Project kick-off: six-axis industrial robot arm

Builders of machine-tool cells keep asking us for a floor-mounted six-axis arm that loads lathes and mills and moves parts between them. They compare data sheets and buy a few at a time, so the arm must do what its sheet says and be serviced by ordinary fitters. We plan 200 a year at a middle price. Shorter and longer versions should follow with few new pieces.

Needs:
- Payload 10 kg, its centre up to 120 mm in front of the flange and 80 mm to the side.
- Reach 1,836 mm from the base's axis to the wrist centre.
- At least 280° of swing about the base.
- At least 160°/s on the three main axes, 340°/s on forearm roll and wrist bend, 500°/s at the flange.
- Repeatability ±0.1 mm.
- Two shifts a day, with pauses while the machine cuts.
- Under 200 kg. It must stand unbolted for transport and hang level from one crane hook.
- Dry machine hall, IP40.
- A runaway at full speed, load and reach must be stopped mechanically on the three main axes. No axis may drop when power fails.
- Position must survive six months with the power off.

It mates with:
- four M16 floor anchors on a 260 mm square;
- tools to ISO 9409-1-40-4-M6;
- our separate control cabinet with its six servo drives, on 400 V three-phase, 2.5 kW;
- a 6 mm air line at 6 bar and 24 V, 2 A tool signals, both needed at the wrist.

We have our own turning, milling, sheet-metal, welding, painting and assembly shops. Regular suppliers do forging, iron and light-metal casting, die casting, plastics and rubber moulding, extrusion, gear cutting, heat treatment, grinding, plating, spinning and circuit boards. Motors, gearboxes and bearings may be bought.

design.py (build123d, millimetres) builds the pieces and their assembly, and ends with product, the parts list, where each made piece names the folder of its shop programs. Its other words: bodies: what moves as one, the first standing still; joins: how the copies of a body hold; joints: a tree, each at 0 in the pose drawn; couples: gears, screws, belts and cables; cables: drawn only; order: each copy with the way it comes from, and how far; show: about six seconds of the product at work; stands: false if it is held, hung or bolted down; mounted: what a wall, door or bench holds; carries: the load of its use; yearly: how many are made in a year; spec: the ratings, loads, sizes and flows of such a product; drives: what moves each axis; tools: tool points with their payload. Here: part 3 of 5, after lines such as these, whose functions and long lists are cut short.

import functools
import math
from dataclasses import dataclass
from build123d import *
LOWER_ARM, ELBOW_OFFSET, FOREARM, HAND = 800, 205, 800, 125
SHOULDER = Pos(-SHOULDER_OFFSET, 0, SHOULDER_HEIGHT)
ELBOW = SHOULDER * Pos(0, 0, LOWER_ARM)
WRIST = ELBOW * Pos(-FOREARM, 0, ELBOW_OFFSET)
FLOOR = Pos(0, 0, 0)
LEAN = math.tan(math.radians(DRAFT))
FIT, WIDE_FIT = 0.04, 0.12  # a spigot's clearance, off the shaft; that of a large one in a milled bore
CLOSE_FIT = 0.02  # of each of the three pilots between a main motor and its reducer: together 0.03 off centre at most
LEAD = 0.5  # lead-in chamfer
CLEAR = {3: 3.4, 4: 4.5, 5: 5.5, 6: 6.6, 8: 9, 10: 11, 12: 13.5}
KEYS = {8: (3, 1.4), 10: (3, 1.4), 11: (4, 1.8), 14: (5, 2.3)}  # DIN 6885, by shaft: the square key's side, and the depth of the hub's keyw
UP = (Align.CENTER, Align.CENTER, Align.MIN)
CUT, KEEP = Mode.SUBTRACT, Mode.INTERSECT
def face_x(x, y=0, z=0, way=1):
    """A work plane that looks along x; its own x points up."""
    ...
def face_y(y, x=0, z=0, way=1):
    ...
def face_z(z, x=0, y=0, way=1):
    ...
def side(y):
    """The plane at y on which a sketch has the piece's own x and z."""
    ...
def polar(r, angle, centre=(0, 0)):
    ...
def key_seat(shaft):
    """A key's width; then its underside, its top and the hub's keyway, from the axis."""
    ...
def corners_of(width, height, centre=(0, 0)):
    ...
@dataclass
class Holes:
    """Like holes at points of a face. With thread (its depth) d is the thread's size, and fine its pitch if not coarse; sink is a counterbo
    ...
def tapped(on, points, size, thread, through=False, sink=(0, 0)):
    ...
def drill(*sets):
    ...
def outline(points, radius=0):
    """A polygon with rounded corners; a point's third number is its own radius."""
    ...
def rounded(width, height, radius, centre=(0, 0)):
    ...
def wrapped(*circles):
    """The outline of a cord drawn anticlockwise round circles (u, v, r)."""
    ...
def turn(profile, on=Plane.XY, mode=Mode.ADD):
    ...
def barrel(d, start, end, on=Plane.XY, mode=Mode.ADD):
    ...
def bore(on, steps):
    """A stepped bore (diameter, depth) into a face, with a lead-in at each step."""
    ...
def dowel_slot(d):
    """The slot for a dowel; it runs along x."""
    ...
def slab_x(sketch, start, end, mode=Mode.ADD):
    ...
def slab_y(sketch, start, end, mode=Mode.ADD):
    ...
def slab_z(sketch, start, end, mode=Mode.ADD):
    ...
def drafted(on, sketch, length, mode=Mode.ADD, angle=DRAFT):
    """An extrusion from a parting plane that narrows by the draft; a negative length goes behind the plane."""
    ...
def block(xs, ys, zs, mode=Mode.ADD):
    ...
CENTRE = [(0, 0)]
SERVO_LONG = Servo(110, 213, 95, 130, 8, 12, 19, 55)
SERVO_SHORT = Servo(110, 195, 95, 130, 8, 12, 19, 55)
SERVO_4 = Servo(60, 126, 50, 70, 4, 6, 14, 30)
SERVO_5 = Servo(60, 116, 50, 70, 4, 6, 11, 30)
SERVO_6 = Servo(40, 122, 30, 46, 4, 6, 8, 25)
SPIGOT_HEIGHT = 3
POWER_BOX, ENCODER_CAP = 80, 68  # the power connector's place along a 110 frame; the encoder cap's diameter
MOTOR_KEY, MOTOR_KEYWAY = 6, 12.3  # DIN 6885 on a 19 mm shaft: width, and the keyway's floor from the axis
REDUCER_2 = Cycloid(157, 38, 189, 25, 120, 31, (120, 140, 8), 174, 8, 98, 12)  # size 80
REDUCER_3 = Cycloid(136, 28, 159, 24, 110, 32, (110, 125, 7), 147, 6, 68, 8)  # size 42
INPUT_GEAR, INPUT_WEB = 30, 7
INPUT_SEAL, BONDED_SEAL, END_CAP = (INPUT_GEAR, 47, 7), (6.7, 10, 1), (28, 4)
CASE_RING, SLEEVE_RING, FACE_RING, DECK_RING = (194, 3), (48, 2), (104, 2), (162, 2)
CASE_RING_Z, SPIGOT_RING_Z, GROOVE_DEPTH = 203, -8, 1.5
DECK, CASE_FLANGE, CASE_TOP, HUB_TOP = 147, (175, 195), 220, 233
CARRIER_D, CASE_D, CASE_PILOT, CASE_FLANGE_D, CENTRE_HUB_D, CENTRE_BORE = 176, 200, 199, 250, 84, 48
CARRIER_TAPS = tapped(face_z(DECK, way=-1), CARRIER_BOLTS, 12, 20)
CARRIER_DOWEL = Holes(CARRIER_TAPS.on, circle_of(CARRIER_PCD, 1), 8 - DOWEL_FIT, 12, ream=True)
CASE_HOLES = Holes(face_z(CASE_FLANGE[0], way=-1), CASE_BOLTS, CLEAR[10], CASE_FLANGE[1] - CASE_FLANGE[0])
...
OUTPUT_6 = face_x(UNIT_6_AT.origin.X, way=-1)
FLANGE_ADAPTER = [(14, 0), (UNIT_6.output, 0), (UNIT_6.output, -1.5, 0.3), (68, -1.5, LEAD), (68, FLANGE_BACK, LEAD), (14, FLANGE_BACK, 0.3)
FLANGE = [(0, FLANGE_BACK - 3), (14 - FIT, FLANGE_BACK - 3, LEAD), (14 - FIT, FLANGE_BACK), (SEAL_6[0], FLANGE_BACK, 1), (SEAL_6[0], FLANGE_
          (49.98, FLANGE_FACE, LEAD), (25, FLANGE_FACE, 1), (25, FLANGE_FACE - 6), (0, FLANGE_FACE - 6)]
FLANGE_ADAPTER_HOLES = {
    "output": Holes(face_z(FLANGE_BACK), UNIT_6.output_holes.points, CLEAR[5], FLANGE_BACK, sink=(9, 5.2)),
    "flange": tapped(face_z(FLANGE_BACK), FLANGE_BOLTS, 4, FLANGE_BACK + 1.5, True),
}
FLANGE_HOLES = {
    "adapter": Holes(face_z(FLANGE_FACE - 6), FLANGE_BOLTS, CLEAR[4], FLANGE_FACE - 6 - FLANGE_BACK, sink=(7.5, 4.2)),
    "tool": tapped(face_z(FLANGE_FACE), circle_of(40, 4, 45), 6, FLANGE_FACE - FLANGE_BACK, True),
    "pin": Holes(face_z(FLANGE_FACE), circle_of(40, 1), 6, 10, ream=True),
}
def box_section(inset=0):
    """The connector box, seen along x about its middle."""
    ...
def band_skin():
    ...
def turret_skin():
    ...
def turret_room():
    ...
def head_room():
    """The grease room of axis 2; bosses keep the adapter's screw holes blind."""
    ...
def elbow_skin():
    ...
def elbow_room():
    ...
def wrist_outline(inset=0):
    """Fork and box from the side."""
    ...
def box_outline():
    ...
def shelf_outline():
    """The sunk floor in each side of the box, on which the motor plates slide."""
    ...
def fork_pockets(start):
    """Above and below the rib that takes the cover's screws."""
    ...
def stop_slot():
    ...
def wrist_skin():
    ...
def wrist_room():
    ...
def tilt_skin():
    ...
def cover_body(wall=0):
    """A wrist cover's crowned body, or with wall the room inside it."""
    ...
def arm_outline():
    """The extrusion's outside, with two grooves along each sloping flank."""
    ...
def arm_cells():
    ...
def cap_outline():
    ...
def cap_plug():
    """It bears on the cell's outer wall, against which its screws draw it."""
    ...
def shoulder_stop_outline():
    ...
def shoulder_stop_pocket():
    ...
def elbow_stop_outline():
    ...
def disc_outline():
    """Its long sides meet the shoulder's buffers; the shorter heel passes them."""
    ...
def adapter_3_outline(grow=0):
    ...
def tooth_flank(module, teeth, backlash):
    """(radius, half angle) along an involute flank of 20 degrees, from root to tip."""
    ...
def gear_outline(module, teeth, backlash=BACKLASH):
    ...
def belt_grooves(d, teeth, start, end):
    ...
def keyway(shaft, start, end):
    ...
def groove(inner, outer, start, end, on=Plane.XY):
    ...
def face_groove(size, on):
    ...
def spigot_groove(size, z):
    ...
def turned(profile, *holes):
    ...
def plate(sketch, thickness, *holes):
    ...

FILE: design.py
def make_connector_plate():
    return plate(box_section(0.5), PLATE_THICKNESS, *PLATE_CUTS.values(), *PLATE_TAPS.values())


def make_battery_cover():
    return plate(rounded(*HATCH_SIZE, 3), COVER_THICKNESS, HATCH_HOLES)


def make_floor_cover():
    with BuildPart() as cover:
        barrel(FLOOR_RECESS[0][0] - 1, 0, COVER_THICKNESS)
        drill(FLOOR_COVER_HOLES)
    return cover.part


def make_stop_block():
    with BuildPart() as stop:
        slab_z(rounded(STOP_X[1] - STOP_X[0], 2 * STOP_HALF, 0), 0, STOP_Z[1] - STOP_Z[0])
        chamfer(stop.edges().group_by(Axis.Z)[-1].filter_by(Axis.X), STOP_EDGE)
        drill(STOP_HOLES, STOP_PIN_HOLE)
    return stop.part


def make_stop_dog():
    return turned(DOG_PIN, DOG_DIMPLE)


def make_harness_bracket():
    leg, wall, length = BRACKET
    with BuildPart() as bracket:
        slab_z(outline([(0, 0), (leg, 0), (leg, wall), (wall, wall), (wall, leg), (0, leg)]), -length / 2, length / 2)
        drill(*BRACKET_HOLES.values())
    return bracket.part


def make_base_sleeve():
    return turned(SLEEVE_1)


# ---------------------------------------------------------------- made pieces: turret
def make_band():
    with BuildPart() as band:
        add(band_skin())
        bore(face_z(BAND_Z[0], way=-1), BAND_BORE)
        bore(face_z(BAND_Z[1], 0, MOTOR_1_Y), PINION_POCKET)
        extrude(BAND_SLOT * dowel_slot(8), -BAND_DOWEL_DEPTH, mode=CUT)
        drill(*BAND_HOLES.values())
    return band.part


def cover_recess():
    """With a notch at its upper end, from which the cover is prised out."""
    with BuildSketch() as sketch:
        add(rounded(TURRET_COVER[0] + 1, TURRET_COVER[1] + 1, TURRET_COVER[2] + 0.5))
        add(rounded(*PRY_NOTCH, (-TURRET_COVER[0] / 2, 0)))
    return sketch.sketch


def make_turret():
    with BuildPart() as turret:
        add(turret_skin())
        add(turret_room(), mode=CUT)
        add(head_room(), mode=CUT)
        bore(face_y(HEAD_Y[0], *HEAD, -1), HEAD_NEAR)
        bore(face_y(HEAD_Y[1], *HEAD), HEAD_FAR)
        bore(TURRET_UNDER, TABLE_BORE)
        bore(DOG_SEAT, [(DOG_D, DOG_SOCKET)])
        barrel(PORT_FACING[0][0], 0, PORT_FACING[0][1], TURRET_PORT, CUT)
        slab_z(rounded(*MOTOR_1_FACING), TABLE_TOP, TABLE_RIDGE, CUT)
        bore(face_z(TABLE_TOP, 0, MOTOR_1_Y), [(ADAPTER_1_BOSS[0], TABLE_TOP - BAND_Z[1])])
        extrude(COVER_SEAT * cover_recess(), 5, mode=CUT)
        extrude(SHOULDER_STOP * shoulder_stop_pocket(), SHOULDER_STOP_SUNK, mode=CUT)
        drill(*TURRET_HOLES.values())
    return turret.part


def make_turret_cover():
    return plate(rounded(*TURRET_COVER), COVER_THICKNESS, TURRET_COVER_HOLES)


def make_shoulder_stop():
    return plate(shoulder_stop_outline(), SHOULDER_STOP_HEIGHT, SHOULDER_STOP_HOLES)


def make_centre_gear():
    with BuildPart() as gear:
        turn(WHEEL)
        slab_z(gear_outline(MODULE, WHEEL_TEETH), 0, 40, KEEP)
        drill(WHEEL_HOLES, WHEEL_WINDOWS)
    return gear.part


def make_pinion():
    with BuildPart() as pinion:
        turn(PINION)
        slab_z(gear_outline(MODULE, PINION_TEETH), PINION_SKIRT[1], PINION_LENGTH, KEEP)
        block((0, MOTOR_KEYWAY), (-MOTOR_KEY / 2, MOTOR_KEY / 2), (PINION_SKIRT[1], PINION_LENGTH), CUT)
        drill(PINION_SET)
    return pinion.part


def make_adapter_1():
    with BuildPart() as adapter:
        turn(ADAPTER_1)
        slab_z(rounded(ADAPTER_1_SIZE, ADAPTER_1_SIZE, 8), ADAPTER_1_END, 0, KEEP)
        face_groove(FACE_RING, ADAPTER_1_BACK)
        drill(ADAPTER_1_HOLES)
    return adapter.part


def round_adapter(holes, trim=None):
    """Seats a 110 frame: 95 spigot, four M8 on 130."""
    with BuildPart() as adapter:
        turn(ADAPTER)
        face_groove(FACE_RING, ADAPTER_BACK)
        if trim:
            slab_z(trim, -20, 0, KEEP)
        drill(ADAPTER_TAPS, holes)
    return adapter.part


def make_adapter_2():
    return round_adapter(ADAPTER_2_HOLES)


def make_adapter_3():
    return round_adapter(ADAPTER_3_HOLES, adapter_3_outline())


def make_conduit_stub():
    with BuildPart() as stub:
        turn(STUB)
        barrel(40, STUB_LENGTH - STUB_THREAD, STUB_LENGTH, mode=CUT)  # M40 x 1.5 to EN 60423
        groove(30, *STUB_RELIEF)
        drill(STUB_HOLES)
    return stub.part


def make_stub_liner():
    return turned(STUB_LINER)


# ---------------------------------------------------------------- made pieces: lower arm
def make_shoulder_disc():
    with BuildPart() as disc:
        slab_y(disc_outline(), *DISC_Y)
        chamfer(disc.edges().group_by(Axis.Y)[0].sort_by(Axis.Z)[-1], DISC_EDGE)
        bore(side(DISC_Y[0]), DISC_RECESS)
        for pocket in DISC_POCKETS:
            slab_y(rounded(*pocket), DISC_Y[1] - DISC_POCKET_DEPTH, DISC_Y[1], CUT)
        drill(*DISC_HOLES.values())
    return disc.part


def make_lower_arm():
    with BuildPart() as arm:
        slab_z(outline(arm_outline()), *ARM_Z)
        for cell in arm_cells():
            slab_z(cell, *ARM_Z, CUT)
        block((-ARM_HALF, ARM_HALF), (ARM_Y[0], ARM_SEAT), (ARM_Z[0], ARM_SEAT_END), CUT)
        bore(face_y(ARM_Y[0], 0, LOWER_ARM, -1), ARM_RECESS)
        extrude(ARM_SLOT * dowel_slot(8), -ARM_SLOT_DEPTH, mode=CUT)
        drill(*ARM_HOLES.values())
    return arm.part


def backing_plate(size, bolts):
    top = face_z(BACKING)
    return plate(rounded(*size), BACKING, Holes(top, bolts.points, bolts.d, BACKING), Holes(top, CENTRE, ARM_HOLES["grease outlet"].d, BACKING))


def make_shoulder_backing():
    return backing_plate(SHOULDER_BACKING, ARM_HOLES["disc"])


def make_elbow_backing():
    return backing_plate(ELBOW_BACKING, ARM_HOLES["output"])


def make_elbow_stop():
    return plate(elbow_stop_outline(), ELBOW_STOP_HEIGHT, *ELBOW_STOP_HOLES.values())


def make_arm_cap():
    with BuildPart() as cap:
        slab_z(cap_outline(), 0, CAP_LID)
        slab_z(cap_plug(), -CAP_PLUG, 0)
        drill(CAP_TAPS)
    return cap.part

# ---------------------------------------------------------------- made pieces: elbow
def make_elbow_housing():
    with BuildPart() as housing:
        add(elbow_skin())
        add(elbow_room(), mode=CUT)
        bore(face_y(WEB_Y[1]), RING_FAR)
        extrude(ADAPTER_3_SEAT * adapter_3_outline(1), 4, mode=CUT)
        bore(ADAPTER_3_SEAT, RING_NEAR)
        bore(AXIS_4, FRONT_BORE)
        barrel(BACK_FACING[0], -BACK_FACING[1], 0, face_x(BULKHEAD, 0, ELBOW_OFFSET), CUT)
        block((ELBOW_X[0], LEVEL_END), (-LEVEL_WIDTH / 2, LEVEL_WIDTH / 2), (LEVEL_FLAT.origin.Z, ELBOW_OFFSET + ELBOW_R), CUT)
        drill(*ELBOW_HOLES.values())
    return housing.part


def elbow_cover_blank(stretch=0):
    """The cover laid flat: the bend at v = 0, the slanted flap above it; stretch is what the bend adds."""
    inset = ELBOW_X[1] * LEAN + COVER_INSET
    half, (y, z, r) = ELBOW_R - inset, ELBOW_KEEL
    with BuildSketch() as blank:
        add(wrapped((0, -4, half), (-y, z - ELBOW_OFFSET, r - inset), (y, z - ELBOW_OFFSET, r - inset)))
        add(rounded(2 * half, 8 + stretch, 0, (0, stretch / 2)))
        with Locations((0, 4 + stretch)):
            Ellipse(half, (ELBOW_R - COVER_INSET) / math.sin(math.radians(SLANT)) - 5)
    return blank.sketch


def make_elbow_cover():
    setback = COVER_BEND * math.tan(math.radians(SLANT / 2))
    back = ELBOW_BACK.shift_origin((ELBOW_X[1], 0, ELBOW_OFFSET))
    blank = elbow_cover_blank()
    with BuildPart() as cover:
        for face, way in ((back, -1), (ELBOW_SLANT, 1)):
            with BuildSketch(face):
                add(blank)
                add(rounded(200, 200, 0, (0, way * (100 + setback))), mode=KEEP)
            extrude(amount=COVER_THICKNESS, dir=face.z_dir)
        with BuildSketch(face_z(ELBOW_OFFSET - setback, ELBOW_X[1] + COVER_THICKNESS / 2)):
            Rectangle(COVER_THICKNESS, 2 * (ELBOW_R - ELBOW_X[1] * LEAN - COVER_INSET))
        revolve(axis=Axis((ELBOW_X[1] - COVER_BEND, 0, ELBOW_OFFSET - setback), (0, -1, 0)), revolution_arc=SLANT)
        drill(*ELBOW_COVER_HOLES)
    return cover.part


def make_nose_ring():
    with BuildPart() as nose:
        turn(NOSE)
        with BuildSketch() as notches:
            with PolarLocations(NOSE_PCD / 2 + NOSE_NOTCH / 2, len(NOSE_BOLTS), 45):
                SlotCenterToCenter(NOSE_NOTCH, NOSE_NOTCH)
        slab_z(notches.sketch, NOSE_STEP, NOSE_LENGTH, CUT)
        drill(NOSE_HOLES, NOSE_GAUGE)
    return nose.part


def make_tube_hub():
    return turned(HUB, *HUB_HOLES.values())


def make_forearm_tube():
    d, start, end = TUBE_RELIEF
    with BuildPart() as tube:
        turn(TUBE)
        for taps in TUBE_TAPS:
            barrel(d, -end, -start, taps.on, CUT)
        drill(*TUBE_TAPS, *TUBE_DOWELS)
    return tube.part


def make_forearm_sleeve():
    return turned(SLEEVE_4)


def motor_taps(servo):
    return tapped(face_z(MOTOR_PLATE), servo.bolts, servo.screw, MOTOR_PLATE, True)


def motor_plate(servo, size, bolts, way):
    """Its slots, which lie at the angle way, set the belt's tension."""
    with BuildPart() as mount:
        with BuildSketch():
            RectangleRounded(*size, 5)
            Circle(servo.spigot / 2 + 0.2, mode=CUT)
            with Locations(*bolts):
                SlotCenterToCenter(SLOT_TRAVEL, CLEAR[5], rotation=way, mode=CUT)
        extrude(amount=MOTOR_PLATE)
        drill(motor_taps(servo))
    return mount.part


def make_motor_plate_4():
    return motor_plate(SERVO_4, PLATE_4_SIZE, PLATE_4_BOLTS, 0)


def make_motor_plate_5():
    return motor_plate(SERVO_5, PLATE_5_SIZE, PLATE_5_BOLTS, 90)


def make_motor_plate_6():
    return motor_plate(SERVO_6, PLATE_6_SIZE, PLATE_6_BOLTS, 90)


def motor_pulley(hole):
    with BuildPart() as pulley:
        turn(pulley_profile(hole))
        belt_grooves(SMALL_D, SMALL_TEETH, *MOTOR_TEETH_Z)
        keyway(hole, 0, MOTOR_TEETH_Z[1])
        drill(pulley_set_hole(hole))
    return pulley.part


def make_motor_pulley_4():
    return motor_pulley(SERVO_4.shaft)


def make_motor_pulley_5():
    return motor_pulley(SERVO_5.shaft)


def make_motor_pulley_6():
    return motor_pulley(SERVO_6.shaft)


def make_wrist_pulley():
    with BuildPart() as pulley:
        turn(WRIST_PULLEY)
        belt_grooves(SMALL_D, SMALL_TEETH, *WRIST_TEETH_Z)
        keyway(WAVE_BORE, 0, WRIST_PULLEY_HUB)
    return pulley.part


def make_hollow_pulley():
    with BuildPart() as pulley:
        turn(LARGE_PULLEY)
        belt_grooves(LARGE_D, LARGE_TEETH, *LARGE_TEETH_Z)
        drill(LARGE_PULLEY_HOLES)
    return pulley.part


# ---------------------------------------------------------------- made pieces: wrist
def make_wrist_box():
    with BuildPart() as box:
        add(wrist_skin())
        add(wrist_room(), mode=CUT)
        slab_y(shelf_outline(), SHELF_Y, WRIST_Y, CUT)
        slab_y(rounded(*WINDOW_5), WRIST_ROOM[1], SHELF_Y, CUT)
        for pocket in fork_pockets(BOX_POCKET[0]):
            slab_y(pocket, WRIST_Y - BOX_POCKET[1], WRIST_Y, CUT)
        bore(face_y(WRIST_Y), CHEEK_BORE_5)
        bore(face_x(BOX_X[1] + TUBE_PAD[2]), TUBE_SEAT)
        barrel(TUBE_FACING[0], 0, TUBE_FACING[1], face_x(WRIST_ROOM[0][1]), CUT)
        drill(*BOX_HOLES.values())
    return box.part


def make_wrist_cheek():
    with BuildPart() as cheek:
        slab_y(wrist_outline(), -WRIST_Y, FORK_Y[0])
        slab_y(box_outline(), FORK_Y[0], SPLIT_Y)
        slab_y(shelf_outline(), -WRIST_Y, -SHELF_Y, CUT)
        slab_y(rounded(*WINDOW_6), -SHELF_Y, SPLIT_Y, CUT)
        slab_y(rounded(*SHELF_POCKET[0]), -SHELF_Y, SHELF_POCKET[1] - SHELF_Y, CUT)
        for pocket in fork_pockets(CHEEK_POCKET[0]):
            slab_y(pocket, -WRIST_Y, CHEEK_POCKET[1] - WRIST_Y, CUT)
        bore(side(-WRIST_Y), CHEEK_BORE_6)
        drill(*CHEEK_HOLES.values())
    return cheek.part


def cover_post(end, wall):
    """A post's profile with this wall round its well, from its end to the pad's face."""
    height = end.origin.Y + WRIST_Y + COVER_DEPTH + COVER_PAD
    return [(0, 0), (WELL_D + 2 * wall, 0), (WELL_D + 2 * (wall + height * LEAN), height), (0, height)]


def cover_room():
    with BuildPart() as room:
        add(cover_body(COVER_WALL))
        for width, height, corner, centre in COVER_PADS:
            drafted(side(COVER_WALL - WRIST_Y - COVER_DEPTH), rounded(width - 3, height - 3, corner - 1.5, centre), COVER_PAD, angle=20)
    return room.part


def make_wrist_cover():
    with BuildPart() as cover:
        add(cover_body())
        for pad in COVER_PADS:
            drafted(side(-WRIST_Y - COVER_DEPTH), rounded(*pad), COVER_PAD, angle=20)
        add(cover_room(), mode=CUT)
        for end in COVER_POSTS:
            turn(cover_post(end, WELL_WALL), end)
            turn(cover_post(end.offset(COVER_WALL), 0), end.offset(COVER_WALL), CUT)
            barrel(CLEAR[4], 0, COVER_WALL, end, CUT)
    return cover.part


def make_front_cover():
    return plate(rounded(*FRONT_COVER), COVER_THICKNESS, FRONT_COVER_HOLES)


def make_manifold_plate():
    return plate(rounded(*MANIFOLD_PLATE), PLATE_THICKNESS, *MANIFOLD_PLATE_HOLES.values())


def make_air_manifold():
    with BuildPart() as manifold:
        Box(*MANIFOLD, align=UP)
        chamfer(manifold.edges().group_by(Axis.Z)[-1].filter_by(Axis.Y), MANIFOLD_EDGE)
        drill(*MANIFOLD_HOLES.values())
    return manifold.part


def make_tilt_body():
    with BuildPart() as body:
        add(tilt_skin())
        turn(TILT_ROOM, face_y(0), CUT)
        slab_y(stop_slot(), TILT_DISC[2] - STOP_SLOT[1], TILT_DISC[2], CUT)
        bore(face_y(TILT_DISC[2]), TILT_FAR)
        bore(side(TILT_BARREL[1]), TILT_NEAR)
        bore(TILT_FACE, TILT_FRONT)
        drill(*TILT_HOLES.values())
    return body.part


def bearing_carrier(profile, stack, *holes):
    with BuildPart() as carrier:
        turn(profile)
        groove(LIP[0], CIRCLIP_GROOVE[0], stack - CIRCLIP_GROOVE[1], stack)
        drill(*holes)
    return carrier.part


def grease_channels():
    length, width, _ = GREASE_CHANNEL
    with BuildSketch() as sketch:
        with PolarLocations((GREASE_PCD - length) / 2, 2, GREASE_ANGLE):
            SlotCenterToCenter(length, width)
    return sketch.sketch


def make_carrier_5():
    with BuildPart() as carrier:
        add(bearing_carrier(CARRIER_5, STACK_5, CARRIER_5_HOLES, CARRIER_5_PORTS))
        slab_z(grease_channels(), 0, GREASE_CHANNEL[2], CUT)
    return carrier.part


def make_carrier_6():
    return bearing_carrier(CARRIER_6, STACK_6, CARRIER_6_HOLES)


def make_trunnion():
    return bearing_carrier(TRUNNION, STACK_CROSS, TRUNNION_HOLES)


def make_bearing_spacer():
    return turned(SPACER)


def make_gear_shim():
    return turned(SHIM)


def key_outline(shaft, length, at):
    with BuildSketch() as sketch:
        with Locations((0, at)):
            SlotOverall(length, KEYS[shaft][0], rotation=90)
    return sketch.sketch


def wrist_shaft(profile, keys, slip=None):
    with BuildPart() as shaft:
        turn(profile)
        if slip:
            groove(SLIP_JOURNAL, COLLAR, *slip)
        for key in keys:
            slab_x(key_outline(*key), key_seat(key[0])[1], COLLAR, CUT)
        drill(*end_holes(profile))
    return shaft.part


def make_shaft_5():
    return wrist_shaft(SHAFT_5, SHAFT_5_KEYS)


def make_shaft_6():
    return wrist_shaft(SHAFT_6, SHAFT_6_KEYS)


def make_cross_shaft():
    """The first bearing slides up to its seat; the second is clamped between spacer and pulley."""
    return wrist_shaft(CROSS_SHAFT, CROSS_KEYS, (BEARING_WIDTH, CROSS_SPAN))


def make_end_washer():
    with BuildPart() as washer:
        barrel(END_WASHER[0], 0, END_WASHER[1])
        barrel(CLEAR[3], 0, END_WASHER[1], mode=CUT)
    return washer.part


def make_flange_housing():
    return turned(HOUSING, HOUSING_HOLES, HOUSING_GAUGE)


def make_flange_adapter():
    return turned(FLANGE_ADAPTER, *FLANGE_ADAPTER_HOLES.values())


def make_tool_flange():
    return turned(FLANGE, *FLANGE_HOLES.values())


# ---------------------------------------------------------------- bought pieces: motors and reducers
RUN = 0.1  # running clearance on a diameter, inside a bought unit


def rotor_steps(servo):
    """Front journal, magnet drum, rear journal, brake disc and encoder disc, as (diameter, end)."""
    journal, length = servo.shaft + 3, servo.length
    return [(journal, round(0.12 * length)), (0.5 * servo.frame, round(0.56 * length)), (journal, round(0.68 * length)), (0.62 * servo.frame, round(0.71 * length)),
            (servo.shaft, round(0.9 * length)), (0.42 * servo.frame, round(0.9 * length) + 2)]


def rotor_room(servo):
    start = -SPIGOT_HEIGHT
    for k, (d, end) in enumerate(rotor_steps(servo)):
        barrel(d + (1 if k % 2 else RUN), start - RUN * (k % 2), end + RUN * (k % 2), mode=CUT)
        start = end


def shaft_end(servo):
    return tapped(face_z(-servo.reach, way=-1), CENTRE, 6, 14)


def make_rotor(servo):
    with BuildPart() as rotor:
        turn(stepped(-servo.reach, (servo.shaft - 0.02, -SPIGOT_HEIGHT), *rotor_steps(servo)))
        if servo.frame == SERVO_LONG.frame:
            block((6, MOTOR_KEYWAY - 0.3), (0.01 - MOTOR_KEY / 2, MOTOR_KEY / 2 - 0.01), (3 - servo.reach, -12))
            drill(shaft_end(servo))
        else:
            width, floor, top, _ = key_seat(servo.shaft)
            block((floor, top), (0.01 - width / 2, width / 2 - 0.01), (1 - servo.reach, -PULLEY_FROM_MOTOR))
    return rotor.part


def make_main_motor(servo):
    half, body, cap = servo.frame / 2, servo.length - 48, servo.length - 26
    with BuildPart() as case:
        slab_z(rounded(servo.frame, servo.frame, 7), 0, servo.flange)
        barrel(servo.spigot - CLOSE_FIT, -SPIGOT_HEIGHT, 0)
        with BuildSketch(face_z(servo.flange)) as shell:
            Rectangle(servo.frame, servo.frame)
            chamfer(shell.vertices(), 20)
            with Locations(*servo.bolts):
                Circle(8, mode=CUT)
            with Locations(*corners_of(2 * half - 3, 2 * half - 37), *corners_of(2 * half - 37, 2 * half - 3)):
                Circle(3, mode=CUT)
        extrude(amount=body - servo.flange)
        turn([(0, body), (96, body), (96, body + 5), (ENCODER_CAP + 4, cap), (ENCODER_CAP, cap), (ENCODER_CAP, servo.length, 1.5), (0, servo.length)])
        with BuildPart(mode=Mode.PRIVATE) as fin:
            slab_y(outline([(34, body), (half - 1, body), (half - 1, body + 11), (38, cap - 1), (34, cap - 1)]), -1.5, 1.5)
        with PolarLocations(0, 20, 9):
            add(fin.part)
        slab_z(rounded(30, 38, 4, (30, 0)), cap + 2, servo.length)  # encoder connector
        slab_x(rounded(38, 30, 4, (0, POWER_BOX)), half, half + 16)  # power connector
        rotor_room(servo)
        drill(servo.holes)
    return case.part


def make_small_motor(servo):
    half = servo.frame / 2
    with BuildPart() as case:
        slab_z(rounded(servo.frame, servo.frame, 2), 0, servo.flange)
        barrel(servo.spigot - FIT, -SPIGOT_HEIGHT, 0)
        with BuildSketch(face_z(servo.flange)) as shell:
            Rectangle(servo.frame, servo.frame)
            chamfer(shell.vertices(), servo.frame / 6)
            with Locations(*servo.bolts):
                Circle(4.2, mode=CUT)
        extrude(amount=servo.length - servo.flange)
        for z in small_sockets(servo):
            slab_x(rounded(16, 16, 2, (0, z)), half, half + 10)
        rotor_room(servo)
        drill(servo.holes)
    return case.part


def small_sockets(servo):
    """Where the power and encoder connectors stand along a small motor."""
    return servo.length - 84, servo.length - 62


def make_cycloid_case(unit):
    with BuildPart() as case:
        inner, (_, seal, width) = unit.output + RUN, unit.seal
        turn([(inner, -unit.spigot_length), (unit.spigot - CLOSE_FIT, -unit.spigot_length, 1), (unit.spigot - CLOSE_FIT, 0), (unit.flange, 0, LEAD), (unit.flange, unit.thickness, LEAD),
              (unit.spigot, unit.thickness), (unit.spigot, unit.nose, LEAD), (seal, unit.nose), (seal, unit.nose - width), (inner, unit.nose - width),
              (inner, 6), (inner - 12, 6), (inner - 12, -16), (inner, -16)])
        spigot_groove(unit.o_ring, SPIGOT_RING_Z)
        drill(unit.case_holes)
    return case.part


def make_cycloid_output(unit, *holes):
    with BuildPart() as output:
        d, start, web = unit.output, 1 - unit.spigot_length, unit.face - unit.grease_outlet.depth
        turn([(INPUT_GEAR + 2, start), (d, start), (d, -16.05), (d - 12, -16.05), (d - 12, 6.05), (d - FIT, 6.05), (d - FIT, unit.face, LEAD),
              (0, unit.face), (0, web), (INPUT_GEAR + 2, web)])
        drill(unit.output_holes, unit.grease_outlet, *holes)
    return output.part


def make_input_gear(length):
    """Comes with its reducer, and is keyed and bolted to the motor's shaft."""
    floor = -SERVO_LONG.reach
    with BuildPart() as gear:
        turn([(SERVO_LONG.shaft, -5), (INPUT_GEAR, -5, 1), (INPUT_GEAR, -length, 1), (11, -length), (11, floor - INPUT_WEB), (CLEAR[6], floor - INPUT_WEB), (CLEAR[6], floor), (SERVO_LONG.shaft, floor)])
        block((0, MOTOR_KEYWAY), (-MOTOR_KEY / 2, MOTOR_KEY / 2), (floor, 0), CUT)
    return gear.part


def make_hollow_case():
    inner = CARRIER_D + RUN
    with BuildPart() as case:
        turn([(inner, 152), (CASE_D, 152, 1), (CASE_D, CASE_FLANGE[0]), (CASE_FLANGE_D, CASE_FLANGE[0], 1), (CASE_FLANGE_D, CASE_FLANGE[1], 1), (CASE_PILOT - FIT, CASE_FLANGE[1]),
              (CASE_PILOT - FIT, CASE_TOP, 1), (inner, CASE_TOP), (inner, 198), (inner - 14, 198), (inner - 14, 172), (inner, 172)])
        spigot_groove(CASE_RING, CASE_RING_Z)
        drill(CASE_HOLES)
    return case.part


def make_hollow_carrier():
    return turned([(CENTRE_BORE, DECK), (CARRIER_D - FIT, DECK, LEAD), (CARRIER_D - FIT, 171.95), (CARRIER_D - 14, 171.95), (CARRIER_D - 14, 198.05), (CARRIER_D, 198.05),
                   (CARRIER_D, CASE_TOP), (60 + RUN, CASE_TOP), (60 + RUN, 180), (CENTRE_BORE, 180)], CARRIER_TAPS, CARRIER_DOWEL)


def make_hollow_input():
    return turned([(CENTRE_BORE, 180.05), (60, 180.05, LEAD), (60, CASE_TOP + 0.5), (CENTRE_HUB_D - FIT, CASE_TOP + 0.5), (CENTRE_HUB_D - FIT, HUB_TOP, LEAD), (CENTRE_BORE, HUB_TOP)], CENTRE_TAPS)


def make_unit_4_ring():
    inner = UNIT_4_SHAFT + RUN
    return turned([(inner, 0), (UNIT_4_HUB - FIT, 0, LEAD), (UNIT_4_HUB - FIT, 34), (120, 34), (120, 41), (inner, 41), (inner, 24.05), (81, 24.05), (81, 13.95), (inner, 13.95)], UNIT_4_TAPS)


def make_unit_4_output():
    end = UNIT_4_FACE + UNIT_4_NOSE
    return turned([(UNIT_4_HUB + RUN, UNIT_4_BACK), (UNIT_4_FLANGE, UNIT_4_BACK, LEAD), (UNIT_4_FLANGE, UNIT_4_FACE, LEAD), (UNIT_4_PILOT - FIT, UNIT_4_FACE), (UNIT_4_PILOT - FIT, end, 0.3),
                   (UNIT_4_BORE, end), (UNIT_4_BORE, 41.05), (120 + RUN, 41.05), (120 + RUN, 33.95), (UNIT_4_HUB + RUN, 33.95)], UNIT_4_HOLES)


def make_unit_4_input():
    d = UNIT_4_SHAFT
    return turned([(UNIT_4_BORE, -UNIT_4_STUB), (d - FIT, -UNIT_4_STUB, 0.3), (d - FIT, 14), (80, 14), (80, 24), (d, 24), (d, 40.5), (UNIT_4_BORE, 40.5)], UNIT_4_INPUT)


def make_cup_case(unit):
    inner, race = unit.output + RUN, unit.output + 10 + RUN
    return turned([(inner, 3), (unit.body - FIT, 3, 1), (unit.body - FIT, unit.seat), (unit.flange, unit.seat, 0.3), (unit.flange, unit.back, 0.3), (unit.pilot - FIT, unit.back),
                   (unit.pilot - FIT, unit.end, 0.3), (inner, unit.end), (inner, 13.05), (race, 13.05), (race, 5.95), (inner, 5.95)],
                  Holes(face_z(unit.back), unit.bolts, CLEAR[unit.case_screw], unit.back - unit.seat))


def make_cup_output(unit):
    d = unit.output
    return turned([(0, 0), (d - FIT, 0, 0.3), (d - FIT, 6), (d + 10, 6), (d + 10, 13), (d, 13), (d, unit.wave[1]), (d - 2, unit.wave[1]), (d - 2, 15), (0, 15)], unit.output_holes)


def make_wave_generator(unit):
    (start, end), d = unit.wave, unit.output - 2 - RUN
    with BuildPart() as wave:
        turn([(WAVE_BORE, start, 0.3), (20, start), (20, end - 9), (d, end - 9, LEAD), (d, end - 1), (20, end - 1), (20, end), (WAVE_BORE, end, 0.3)])
        keyway(WAVE_BORE, start, end)
    return wave.part


def make_key(shaft, length):
    with BuildPart() as key:
        slab_x(key_outline(shaft, length - 0.2, 0), *key_seat(shaft)[1:3])
    return key.part

def make_mitre_gear():
    """Straight bevel gear: the cones' apex at the origin, the hub toward +z."""
    pitch, step, toe = MITRE_MODULE * MITRE_TEETH / 2, 360 / MITRE_TEETH, 0.7
    cone = pitch * math.sqrt(2)
    flank = [polar(r, a) for r, a in tooth_flank(MITRE_MODULE, MITRE_TEETH * math.sqrt(2), 0.2)[::2]]
    heel = [(flank[0][0] - 0.5, flank[0][1]), *flank]
    heel = [(u - cone, v) for u, v in heel] + [(u - cone, -v) for u, v in reversed(heel)]
    root = 1.25 * MITRE_MODULE / math.sqrt(2)
    with BuildPart() as gear:
        turn([(MITRE_BORE, MITRE_FRONT), (2 * toe * (pitch - root), MITRE_FRONT), (2 * (pitch - root), pitch + root), (MITRE_HUB, pitch + root + 1.5),
              (MITRE_HUB, MITRE_BACK, LEAD), (MITRE_BORE, MITRE_BACK, 0.3)])
        with BuildPart(mode=Mode.PRIVATE) as tooth:
            loft([Plane((k * pitch, 0, k * pitch), x_dir=(1, 0, -1), z_dir=(1, 0, 1)) * outline([(k * u, k * v) for u, v in heel]) for k in (toe + 0.01, 0.99)], ruled=True)
        with PolarLocations(0, MITRE_TEETH, step / 4):
            add(tooth.part)
        keyway(MITRE_BORE, MITRE_FRONT, MITRE_BACK)
    return gear.part


def make_belt(driven, centres):
    """HTD 5M belt: the driven pulley at the origin, the motor's along x."""
    with BuildPart() as belt:
        slab_z(wrapped((0, 0, driven / 2 + BELT_BACK), (centres, 0, SMALL_D / 2 + BELT_BACK)), 0, BELT_WIDTH)
        slab_z(wrapped((0, 0, driven / 2), (centres, 0, SMALL_D / 2)), 0, BELT_WIDTH, CUT)
    return belt.part


# ---------------------------------------------------------------- bought pieces: bearings, seals, fasteners
def ring(inner, outer, width, edge=0.2):
    return turned([(inner, 0, edge), (outer, 0, edge), (outer, width, edge), (inner, width, edge)])


def raceway(size):
    return round(size[0] + 0.32 * (size[1] - size[0]), 1)


@functools.cache
def make_inner_ring(size):
    with BuildPart() as inner:
        add(ring(size[0], raceway(size), size[2]))
        turn(corners_of(2, 2, (raceway(size) + 0.5, size[2] / 2)))
    return inner.part


@functools.cache
def make_outer_ring(size):
    with BuildPart() as outer:
        add(ring(raceway(size) + RUN, size[1], size[2]))
        turn(corners_of(2, 2 + RUN, (raceway(size) + 0.5 + RUN, size[2] / 2)), mode=CUT)
    return outer.part


@functools.cache
def make_oil_seal(size):
    shaft, outer, width = size
    return turned([(shaft + 3, 0), (outer, 0, 0.4), (outer, width, 0.4), (shaft + 3, width), (shaft, 0.6 * width), (shaft, 0.4 * width)])


def make_end_cap():
    d, width = END_CAP
    return turned([(0, 0), (d, 0, 0.4), (d, width, 0.4), (d - 4, width), (d - 4, 1.5), (0, 1.5)])


def make_o_ring(size):
    with BuildPart() as cord:
        Torus(sum(size) / 2, size[1] / 2)
    return cord.part


def make_circlip():
    with BuildPart() as clip:
        turn([(21, 0), (CIRCLIP_GROOVE[0], 0), (CIRCLIP_GROOVE[0], -1.2), (21, -1.2)])
        block((0, 20), (-3, 3), (-2, 0), CUT)
    return clip.part


CAP_HEADS = {3: (5.5, 2.5), 4: (7, 3), 5: (8.5, 4), 6: (10, 5), 8: (13, 6), 10: (16, 8), 12: (18, 10)}  # head, key
SMALL_KEYS = {3: 2, 4: 2.5, 5: 3}


@functools.cache
def make_screw(standard, size, length):
    with BuildPart() as screw:
        shank = [(0, -length), (size, -length, min(0.12 * size, 0.6)), (size, 0)]
        if standard == "ISO4762":
            (head, key), top = CAP_HEADS[size], size
            turn([*shank, (head, 0), (head, top, 0.1 * size), (0, top)])
        elif standard == "ISO7380":
            head, key, top = 1.9 * size, SMALL_KEYS[size], 0.55 * size
            turn([*shank, (head, 0), (head, 0.15 * top), (0.91 * head, 0.4 * top), (0.45 * head, top), (0, top)])
        else:
            key, top = size / 2, 0
            turn([*shank, (0, 0)])
        with BuildSketch(face_z(top)):
            RegularPolygon(key / 2, 6, major_radius=False)
        extrude(amount=-(0.55 * top or 0.39 * length), mode=CUT)
    return screw.part


def make_dowel(d, length):
    return turned([(0, 0), (d, 0, d / 10), (d, length, d / 10), (0, length)])


def hexagon(across, start, end):
    with BuildSketch() as sketch:
        RegularPolygon(across / 2, 6, major_radius=False)
    slab_z(sketch.sketch, start, end)


def socket_in(top, key, depth):
    with BuildSketch() as sketch:
        RegularPolygon(key / 2, 6, major_radius=False)
    slab_z(sketch.sketch, top - depth, top, CUT)


def make_bumper():
    thread, length = BUMPER_STUD
    with BuildPart() as bumper:
        turn([(0, -length), (thread, -length, LEAD), (thread, 0), (BUMPER_D, 0), (BUMPER_D, BUMPER_HEIGHT, LEAD), (0, BUMPER_HEIGHT)])
        socket_in(BUMPER_HEIGHT, 4, 4)
    return bumper.part


def make_buffer(size):
    with BuildPart() as buffer:
        Box(*size, align=(Align.MIN, Align.CENTER, Align.CENTER))
    return buffer.part


def make_grease_plug():
    with BuildPart() as plug:
        turn([(0, -8), (10, -8, 0.6), (10, 0), (0, 0)])  # its thread tapers 1:16
        socket_in(0, 5, 4)
    return plug.part


def make_hole_plug():
    return turned([(0, 1.5), (23, 1.5, 0.8), (23, 0), (19.9, 0), (19.9, -ARM_WALL - 0.3), (20.7, -ARM_WALL - 0.5), (19, -ARM_WALL - 4), (17.5, -ARM_WALL - 4), (17.5, 0), (0, 0)])


def make_grease_nipple():
    with BuildPart() as nipple:
        turn([(0, -7), (8, -7, LEAD), (8, 0), (4.5, 5), (4.5, 8), (6.5, 9.5), (6.5, 12, 1.5), (0, 12)])
        hexagon(11, 0, 5)
    return nipple.part


# ---------------------------------------------------------------- bought pieces: fittings and electrics
GLAND_LENGTH, FITTING_COLLAR, SOCKET_BACK, AIR_STUB = 42, (62, -10, 14), 14, 18


def make_gland():
    with BuildPart() as gland:
        turn([(0, -8), (32, -8, LEAD), (32, 0), (41, 0), (41, 2), (32, 2), (32, 16), (37, 16), (37, 36), (28, GLAND_LENGTH), (0, GLAND_LENGTH)])
        hexagon(36, 2, 9)
        hexagon(36, 24, 34)
        barrel(18, -8, GLAND_LENGTH, mode=CUT)  # the insert grips each cable in a hole of its own
    return gland.part


def make_conduit_elbow(angle, neck):
    """Screws into a stub along -z and turns toward +x."""
    x, z = polar(FITTING_BEND, 180 - angle, (FITTING_BEND, neck))
    mouth = Plane(Pos(x, 0, z) * Rot(0, angle, 0))
    with BuildPart() as fitting:
        turn([(0, -12), (40, -12, 1), (40, 0), (54, 0), (54, neck, LEAD), (0, neck)])
        turn([(0, FITTING_COLLAR[1]), (*FITTING_COLLAR[:2], 3), (FITTING_COLLAR[0], FITTING_COLLAR[2], 1), (0, FITTING_COLLAR[2])], mouth)
        for d, mode in ((48, Mode.ADD), (34, CUT)):
            with BuildSketch(face_z(neck)):
                Circle(d / 2)
            revolve(axis=Axis((FITTING_BEND, 0, neck), (0, 1, 0)), revolution_arc=angle, mode=mode)
        barrel(34, -6, neck, mode=CUT)
        barrel(29, -12, -6, mode=CUT)  # the slit insert closes on each trunk once its plug has passed
        barrel(CONDUIT_D + 0.5, 0, FITTING_COLLAR[2], mouth, CUT)
        barrel(55, FITTING_COLLAR[2] - 3, FITTING_COLLAR[2], mouth, CUT)
    return fitting.part


def make_conduit_clamp(keep):
    """The saddle or the cap."""
    with BuildPart() as clamp:
        slab_y(outline([(-29, 0), (29, 0), (29, 33, 1), (18, 33), (11, 43, 4), (-11, 43, 4), (-18, 33), (-29, 33, 1)]), -22, 22)
        d = CONDUIT_D  # its ribs lie in the conduit's corrugations
        turn([(0, -22), (d + 3, -22), (d, -19), (d, 19), (d + 3, 22), (0, 22)], face_y(0, 0, CLAMP_EYE), CUT)
        drill(CLAMP_HOLES)
        split(bisect_by=face_z(CLAMP_EYE), keep=keep)
    return clamp.part


def make_conduit_branch():
    half, along, across = BRANCH_LENGTH / 2, face_y(0, 0, CLAMP_EYE), face_x(0, 0, CLAMP_EYE, -1)
    spout, way, reach = BRANCH_SPOUT
    with BuildPart() as branch:
        barrel(BRANCH_D, -half, half, along)
        barrel(spout, 0, reach, across)
        block((-BRANCH_FOOT[0], 0), (-half, half), (0, BRANCH_FOOT[1]))
        barrel(CONDUIT_D, -half, half, along, CUT)
        barrel(way, 0, reach, across, CUT)
        drill(BRANCH_HOLE)
    return branch.part


def make_socket(shell, front):
    """A keyed circular connector on a square flange; front: its (diameter, end) steps outside the panel."""
    with BuildPart() as socket:
        turn(stepped(-SOCKET_BACK, (shell[2] - 1, 3), *front))
        slab_z(rounded(shell[0], shell[0], 3), 0, 3)
        drill(Holes(face_z(3), socket_bolts(shell), CLEAR[3], 3))
    return socket.part


def make_air_fitting(thread, stub, across, length):
    with BuildPart() as fitting:
        turn([(0, -stub), (thread, -stub, LEAD), (thread, 0), (10, 0), (10, length - 5), (8, length - 5), (8, length - 2), (10, length - 2), (10, length), (0, length)])
        hexagon(across, 0, 7)
        barrel(3, -stub, length, mode=CUT)
    return fitting.part


def make_nut(size, across, height):
    corner = across / math.cos(math.radians(30))
    with BuildPart() as nut:
        hexagon(across, 0, height)
        turn([(size, 0), (across - 0.1, 0), (corner + 0.1, across / 15), (corner + 0.1, height - across / 15), (across - 0.1, height), (size, height)], mode=KEEP)
    return nut.part


def clip_hole(size, tail):
    return Holes(face_x(-size / 2, -tail), CENTRE, CLEAR[5], CLIP_BAND[0])


def make_harness_clip(size, tail):
    outer, half = size / 2 + CLIP_BAND[0], CLIP_BAND[1] / 2
    with BuildPart() as clip:
        barrel(2 * outer, -half, half)
        block((-outer, -size / 2), (-tail - half, 0), (-half, half))
        barrel(size + 0.1, -half, half, mode=CUT)
        drill(clip_hole(size, tail))
    return clip.part


def make_tube_grommet():
    with BuildPart() as grommet:
        turn([(0, 0), (TUBE_BORE + 1, 0, 2), (TUBE_BORE + 1, GROMMET_WIDTH, 2), (0, GROMMET_WIDTH)])
        barrel(GROMMET_BORE, 0, GROMMET_WIDTH, mode=CUT)
    return grommet.part


def make_junction_block():
    with BuildPart() as junction:
        block(*JUNCTION)
        top = JUNCTION[2][1]
        for x, y, (length, width, height) in PLUGS.values():
            slab_z(rounded(length, width, 1, (x, y)), top, top + height)
            slab_z(rounded(*LATCH, 0, (x, y + (width + LATCH[1]) / 2)), top, top + height - 2)  # key and latch
        drill(JUNCTION_TAPS, LEAD_BRACKET_TAPS)
    return junction.part


CELL, CELL_BAY, CELL_AT, CELL_GRIP = (14.5, 50.5), 15, 13.2, 36  # size AA; its axis above the pocket's floor; the length that the holder leaves bare


def make_battery_holder():
    half, axis = CELL[1] / 2, CELL_AT + (CELL_BAY - CELL[0]) / 2
    with BuildPart() as holder:
        slab_z(rounded(58, 18, 3), 0, 17)
        block((-half, half), (-CELL_BAY / 2, CELL_BAY / 2), (axis, 20), CUT)
        barrel(CELL_BAY, -half, half, face_x(0, 0, axis), CUT)
        block((-CELL_GRIP / 2, CELL_GRIP / 2), (-10, 10), (2, 20), CUT)
        drill(Holes(face_z(2), BASE_HOLES["holder"].points, CLEAR[3], 2))
    return holder.part


def make_cell():
    return turned([(0, 0), (CELL[0], 0, LEAD), (CELL[0], CELL[1] - 1, LEAD), (5, CELL[1] - 1), (5, CELL[1]), (0, CELL[1])])


STANDOFF_TAP = tapped(face_z(STANDOFF), CENTRE, 3, 6)


def make_standoff():
    return turned([(0, 0), (6.5, 0), (6.5, 0.8), (5, 0.8), (5, STANDOFF), (0, STANDOFF)], STANDOFF_TAP)


BOARD_HOLES = Holes(face_z(BOARD_THICKNESS), BOARD_BOLTS, 3.2, BOARD_THICKNESS)


def make_battery_board():
    return plate(rounded(*BOARD_SIZE, 0), BOARD_THICKNESS, BOARD_HOLES)


def make_warning_sign():
    width, height, thickness = WARNING_SIGN
    return plate(rounded(width, height, 3), thickness)


# ---------------------------------------------------------------- places
def at(link, plane, along=0, spin=0):
    return link * Location(plane) * Pos(0, 0, along) * Rot(0, 0, spin)


def each(frames, places):
    return [frame * place for frame in (frames if isinstance(frames, list) else [frames]) for place in places]


FLIP = Rot(180, 0, 0)
M1, M2, M3, M4, M5, M6 = at(FLOOR, MOTOR_1), at(FLOOR, MOTOR_2), at(ELBOW, MOTOR_3), at(ELBOW, MOTOR_4), at(WRIST, MOTOR_5), at(WRIST, MOTOR_6)
R2, R3, U4, U5, U6 = at(FLOOR, CASE_2), at(ELBOW, CASE_3), at(ELBOW, UNIT_4), at(WRIST, UNIT_5_AT), at(WRIST, UNIT_6_AT)
PANEL, BATTERY = at(FLOOR, PLATE_FACE), at(FLOOR, HATCH, -BATTERY_POCKET[2])
PANEL_FRONT, BOARD = PANEL * Pos(0, 0, PLATE_THICKNESS), PANEL * Pos(*BOARD_AT, -STANDOFF) * FLIP
ROTOR_1 = M1 * Rot(0, 0, 90 + 360 / PINION_TEETH * (WHEEL_TEETH * 3 / 4 % 1 + 0.5))  # a tooth of the pinion in a gap of the centre gear
PINION_AT = ROTOR_1 * Pos(0, 0, GEAR_Z - 1 - MOTOR_1.origin.Z)
PORTS = [at(FLOOR, TURRET_PORT), at(ELBOW, ELBOW_PORT)]
FITTINGS = [port * Pos(0, 0, STUB_LENGTH) * Rot(0, 0, spin) for port, spin in zip(PORTS, (-90, 90))]
GLANDS = [*TURRET_HOLES["gland"].seats(), at(ELBOW, ELBOW_GLAND)]
CAPS = [SHOULDER * Pos(0, 0, ARM_Z[1]), SHOULDER * Pos(0, 0, ARM_Z[0]) * Rot(0, 180, 0)]
HUB_4, HOLLOW_PULLEY = at(ELBOW, HUB_AT), at(ELBOW, LARGE_PULLEY_AT)
C5, C6, CROSS = at(WRIST, CARRIER_5_AT, STACK_5), at(WRIST, CARRIER_6_AT, STACK_6), at(WRIST, TRUNNION_AT, STACK_CROSS)
WRIST_BEARINGS = [*each([C5, C6], [FLOOR, Pos(0, 0, BEARING_WIDTH)]), CROSS, CROSS * Pos(0, 0, BEARING_WIDTH + SPACER_LENGTH)]
# The two pulleys of each belt have their flanges on opposite sides of it.
MOTOR_PULLEYS = each([M4, M5, M6], [Pos(0, 0, -PULLEY_FROM_MOTOR) * FLIP])
WRIST_PULLEYS = [C5 * Pos(0, 0, 2 * BEARING_WIDTH), CROSS * Pos(0, 0, CROSS_SPAN)]
END_WASHERS = [place * hole.seats(END_GAP)[0] for place, shaft in ((C5, SHAFT_5), (C6, SHAFT_6), (CROSS, CROSS_SHAFT)) for hole in end_holes(shaft)]
SHAFT_SEALS = [at(WRIST, face, seat - SHAFT_SEAL[2]) for face, seat in ((CARRIER_5_AT, SEAL_SEAT_5), (TRUNNION_AT, SEAL_SEAT_CROSS))]
CLIP, DOG, TUBE_AT = Pos(CLIP_AT) * Rot(-90, 0, 0), at(FLOOR, DOG_SEAT), HUB_4 * Pos(0, 0, HUB_LENGTH)
STOP_2, STOP_3 = at(FLOOR, SHOULDER_STOP), at(SHOULDER, ELBOW_STOP)
SHOULDER_BUFFERS = [STOP_2 * Rot(0, 0, -way * SHOULDER_FLANK) * Pos(ARM_HALF, way * SHOULDER_LEVER, SHOULDER_STOP_HEIGHT - SHOULDER_BUFFER[2] / 2) for way in (1, -1)]
ELBOW_BUFFERS = [STOP_3 * Rot(0, 0, normal) * Pos(RING_R, way * ELBOW_LEVER, ELBOW_STOP_HEIGHT - ELBOW_BUFFER[2] / 2) for normal, way in ELBOW_FLANKS]
BRACKETS, LEAD_CLIP = [at(FLOOR, BRACKET_AT), at(ELBOW, LEAD_BRACKET_AT)], at(ELBOW, LEAD_CLIP_AT)
MITRES = [at(WRIST, face_x(0, way=-1)), at(WRIST, side(0))]
TOOL = at(WRIST, OUTPUT_6)
MANIFOLD_ON = at(WRIST, MANIFOLD_AT, PLATE_THICKNESS)
SEAL_IN_ADAPTER = Pos(0, 0, ADAPTER[6][1])
GREASE_PORTS = [*BAND_HOLES["grease outlet"].places(1), *TURRET_HOLES["fill"].seats(), *each(R2, REDUCER_2.grease_outlet.seats()), *each(ELBOW, ELBOW_HOLES["fill"].places(1)),
                *each(R3, REDUCER_3.grease_outlet.seats()), *each(WRIST, TILT_HOLES["fill"].seats() + TILT_HOLES["outlet"].seats())]
WASHERS = [*each(ELBOW, ELBOW_HOLES["plate"].seats(MOTOR_PLATE)), *each(WRIST, BOX_HOLES["plate"].seats(MOTOR_PLATE) + CHEEK_HOLES["plate"].seats(MOTOR_PLATE))]


def in_groove(link, face):
    return at(link, face, -GROOVE_DEPTH / 2)


def keys(size):
    key = make_key(*size)
    return [place * Pos(0, 0, z) * key for place, seats in ((C5, SHAFT_5_KEYS), (C6, SHAFT_6_KEYS), (CROSS, CROSS_KEYS)) for *kind, z in seats if tuple(kind) == size]


# Screws take medium thread-locker, which also seals their threads; those of the ABS wrist covers have a dry nylon patch instead, and earth screws go in dry.
# Grease rooms are closed with liquid gasket where they have no O-ring: between band and turret, and at the flanges on the tilt body and in the fork.
# Cap screws are of grade 12.9; those of the lower arm are tightened to 55 kN (M12) and 38 kN (M10).
CAP, BUTTON, SET = "ISO4762", "ISO7380", "ISO4026"
SCREWS = {  # standard, thread, length, places
    "Deck screw": (CAP, 12, 35, BASE_HOLES["deck"].seats()),
    "Floor cover screw": (BUTTON, 4, 10, BASE_HOLES["floor"].seats(COVER_THICKNESS)),
    "Panel screw": (BUTTON, 5, 12, BASE_HOLES["plate"].seats(PLATE_THICKNESS)),
    "Panel socket screw": (CAP, 3, 6, each(PANEL, PLATE_TAPS["sockets"].seats(3))),
    "Earth screw": (CAP, 5, 10, each(PANEL, PLATE_TAPS["earth"].seats())),
    "Base earth screw": (CAP, 5, 10, BASE_HOLES["earth"].seats(1)),
    "Battery cover screw": (BUTTON, 4, 10, BASE_HOLES["hatch"].seats(COVER_THICKNESS)),
    "Holder screw": (BUTTON, 3, 8, BASE_HOLES["holder"].seats(2)),
    "Board screw": (CAP, 3, 6, each(BOARD, BOARD_HOLES.seats())),
    "Bracket screw": (CAP, 5, 12, BASE_HOLES["bracket"].seats(BRACKET[1]) + each(ELBOW, LEAD_BRACKET_TAPS.seats(BRACKET[1]))),
    "Clip screw": (CAP, 5, 8, each(CLIP, clip_hole(CLIP_BORE, CLIP_TAIL).seats()) + each(LEAD_CLIP, clip_hole(LEAD_CLIP_BORE, LEAD_CLIP_TAIL).seats())),
    "Stop block screw": (CAP, 8, 25, each(at(FLOOR, STOP_SEAT), STOP_HOLES.seats())),
    "Stop dog screw": (SET, 8, 20, each(DOG, DOG_DIMPLE.seats(20))),
    "Shoulder stop screw": (CAP, 12, 30, each(STOP_2, SHOULDER_STOP_HOLES.seats())),
    "Elbow stop screw": (CAP, 8, 30, each(STOP_3, ELBOW_STOP_HOLES["fixing"].seats())),
    "Case 1 screw": (CAP, 10, 90, CASE_HOLES.seats()),
    "Band screw": (CAP, 6, 30, BAND_HOLES["lobe"].seats()),
    "Centre gear screw": (CAP, 5, 16, each(Pos(0, 0, GEAR_Z), WHEEL_HOLES.seats())),
    "Pinion set screw": (SET, 5, 5, [PINION_AT * PINION_SET.places(0.51)[0]]),
    "Motor 1 screw": (CAP, 8, 35, each(M1, SERVO_LONG.holes.seats())),
    "Motor 2 screw": (CAP, 8, 22, each(M2, SERVO_LONG.holes.seats())),
    "Motor 3 screw": (CAP, 8, 22, each(M3, SERVO_SHORT.holes.seats())),
    "Adapter 2 screw": (CAP, 8, 16, each(M2, ADAPTER_2_HOLES.seats())),
    "Adapter 3 screw": (CAP, 8, 20, each(M3, ADAPTER_3_HOLES.seats())),
    "Input gear screw": (CAP, 6, 16, each([M2, M3], shaft_end(SERVO_LONG).seats(INPUT_WEB + BONDED_SEAL[2]))),
    "Case 2 screw": (CAP, 8, 30, each(R2, REDUCER_2.case_holes.seats())),
    "Case 3 screw": (CAP, 6, 30, each(R3, REDUCER_3.case_holes.seats())),
    "Turret cover screw": (BUTTON, 4, 10, TURRET_HOLES["cover"].seats(COVER_THICKNESS)),
    "Turret stub screw": (CAP, 5, 12, each(PORTS[0], STUB_HOLES.seats())),
    "Disc screw": (CAP, 10, 20, each(SHOULDER, DISC_HOLES["output"].seats())),
    "Arm screw": (CAP, 12, 30, each(SHOULDER, ARM_HOLES["disc"].seats(BACKING))),
    "Elbow screw": (CAP, 10, 25, each(SHOULDER, ARM_HOLES["output"].seats(BACKING))),
    "Arm earth screw": (CAP, 5, 10, each(SHOULDER, ARM_HOLES["earth"].seats(1))),
    "Cap screw": (BUTTON, 5, 16, each(SHOULDER, ARM_HOLES["cap"].seats())),
    "Clamp screw": (CAP, 5, 35, each([at(SHOULDER, face) for face in CLAMPS], CLAMP_HOLES.seats())),
    "Branch screw": (CAP, 5, 12, each(SHOULDER, ARM_HOLES["branch"].seats(BRANCH_FOOT[1]))),
    "Elbow stub screw": (CAP, 5, 12, each(PORTS[1], STUB_HOLES.seats())),
    "Elbow cover screw": (BUTTON, 4, 10, each(ELBOW, ELBOW_COVER_HOLES[0].seats() + ELBOW_COVER_HOLES[1].seats())),
    "Junction screw": (CAP, 4, 25, each(ELBOW, ELBOW_HOLES["junction"].seats())),
    "Unit 4 screw": (CAP, 5, 20, each(ELBOW, ELBOW_HOLES["unit"].seats())),
    "Nose screw": (CAP, 3, 25, each(at(ELBOW, AXIS_4), NOSE_HOLES.seats())),
    "Hollow pulley screw": (CAP, 3, 20, each(HOLLOW_PULLEY, LARGE_PULLEY_HOLES.seats())),
    "Motor 4 screw": (CAP, 4, 10, each(M4, SERVO_4.holes.seats())),
    "Motor 5 screw": (CAP, 4, 10, each(M5, SERVO_5.holes.seats())),
    "Motor 6 screw": (CAP, 4, 10, each(M6, SERVO_6.holes.seats())),
    "Plate screw": (CAP, 5, 16, each(WASHERS, [Pos(0, 0, 1)])),
    "Hub screw": (CAP, 5, 25, each(U4, UNIT_4_HOLES.seats())),
    "Tube rear screw": (CAP, 5, 40, each(HUB_4, HUB_HOLES["tube"].seats())),
    "Tube front screw": (CAP, 5, 20, each(WRIST, BOX_HOLES["tube"].seats())),
    "Cheek screw": (CAP, 5, 25, each(WRIST, CHEEK_HOLES["box"].seats())),
    "Unit 5 screw": (CAP, 5, 25, each(at(WRIST, CARRIER_5_AT), CARRIER_5_HOLES.seats())),
    "Tilt screw": (CAP, 6, 16, each(WRIST, TILT_HOLES["output"].seats())),
    "Trunnion screw": (CAP, 4, 12, each(at(WRIST, TRUNNION_AT), TRUNNION_HOLES.seats())),
    "Unit 6 screw": (CAP, 4, 25, each(WRIST, TILT_HOLES["unit"].seats(CARRIER_6_HOLES.depth + UNIT_6.back - UNIT_6.seat))),
    "Housing screw": (CAP, 4, 35, each(at(WRIST, TILT_FACE), HOUSING_HOLES.seats())),
    "Output 6 screw": (CAP, 5, 10, each(TOOL, FLANGE_ADAPTER_HOLES["output"].seats())),

    "Flange screw": (CAP, 4, 12, each(TOOL, FLANGE_HOLES["adapter"].seats())),
    "Pulley set screw": (SET, 4, 6, [on * Location(face_x(key_seat(servo.shaft)[2] + 6, 0, PULLEY_SET)) for on, servo in zip(MOTOR_PULLEYS, (SERVO_4, SERVO_5, SERVO_6))]),
    "End screw": (BUTTON, 3, 8, each(END_WASHERS, [Pos(0, 0, END_WASHER[1])])),
    "Grease screw": (BUTTON, 5, 8, each(at(WRIST, CARRIER_5_AT), CARRIER_5_PORTS.seats())),
    "Wrist cover screw": (CAP, 4, 10, [at(link, end, COVER_WALL) for link in (WRIST, WRIST * FLIP) for end in COVER_POSTS]),
    "Front cover screw": (BUTTON, 3, 8, each(WRIST, BOX_HOLES["front"].seats(COVER_THICKNESS))),
    "Manifold screw": (CAP, 4, 10, each(at(WRIST, MANIFOLD_AT), MANIFOLD_PLATE_HOLES["block"].seats())),
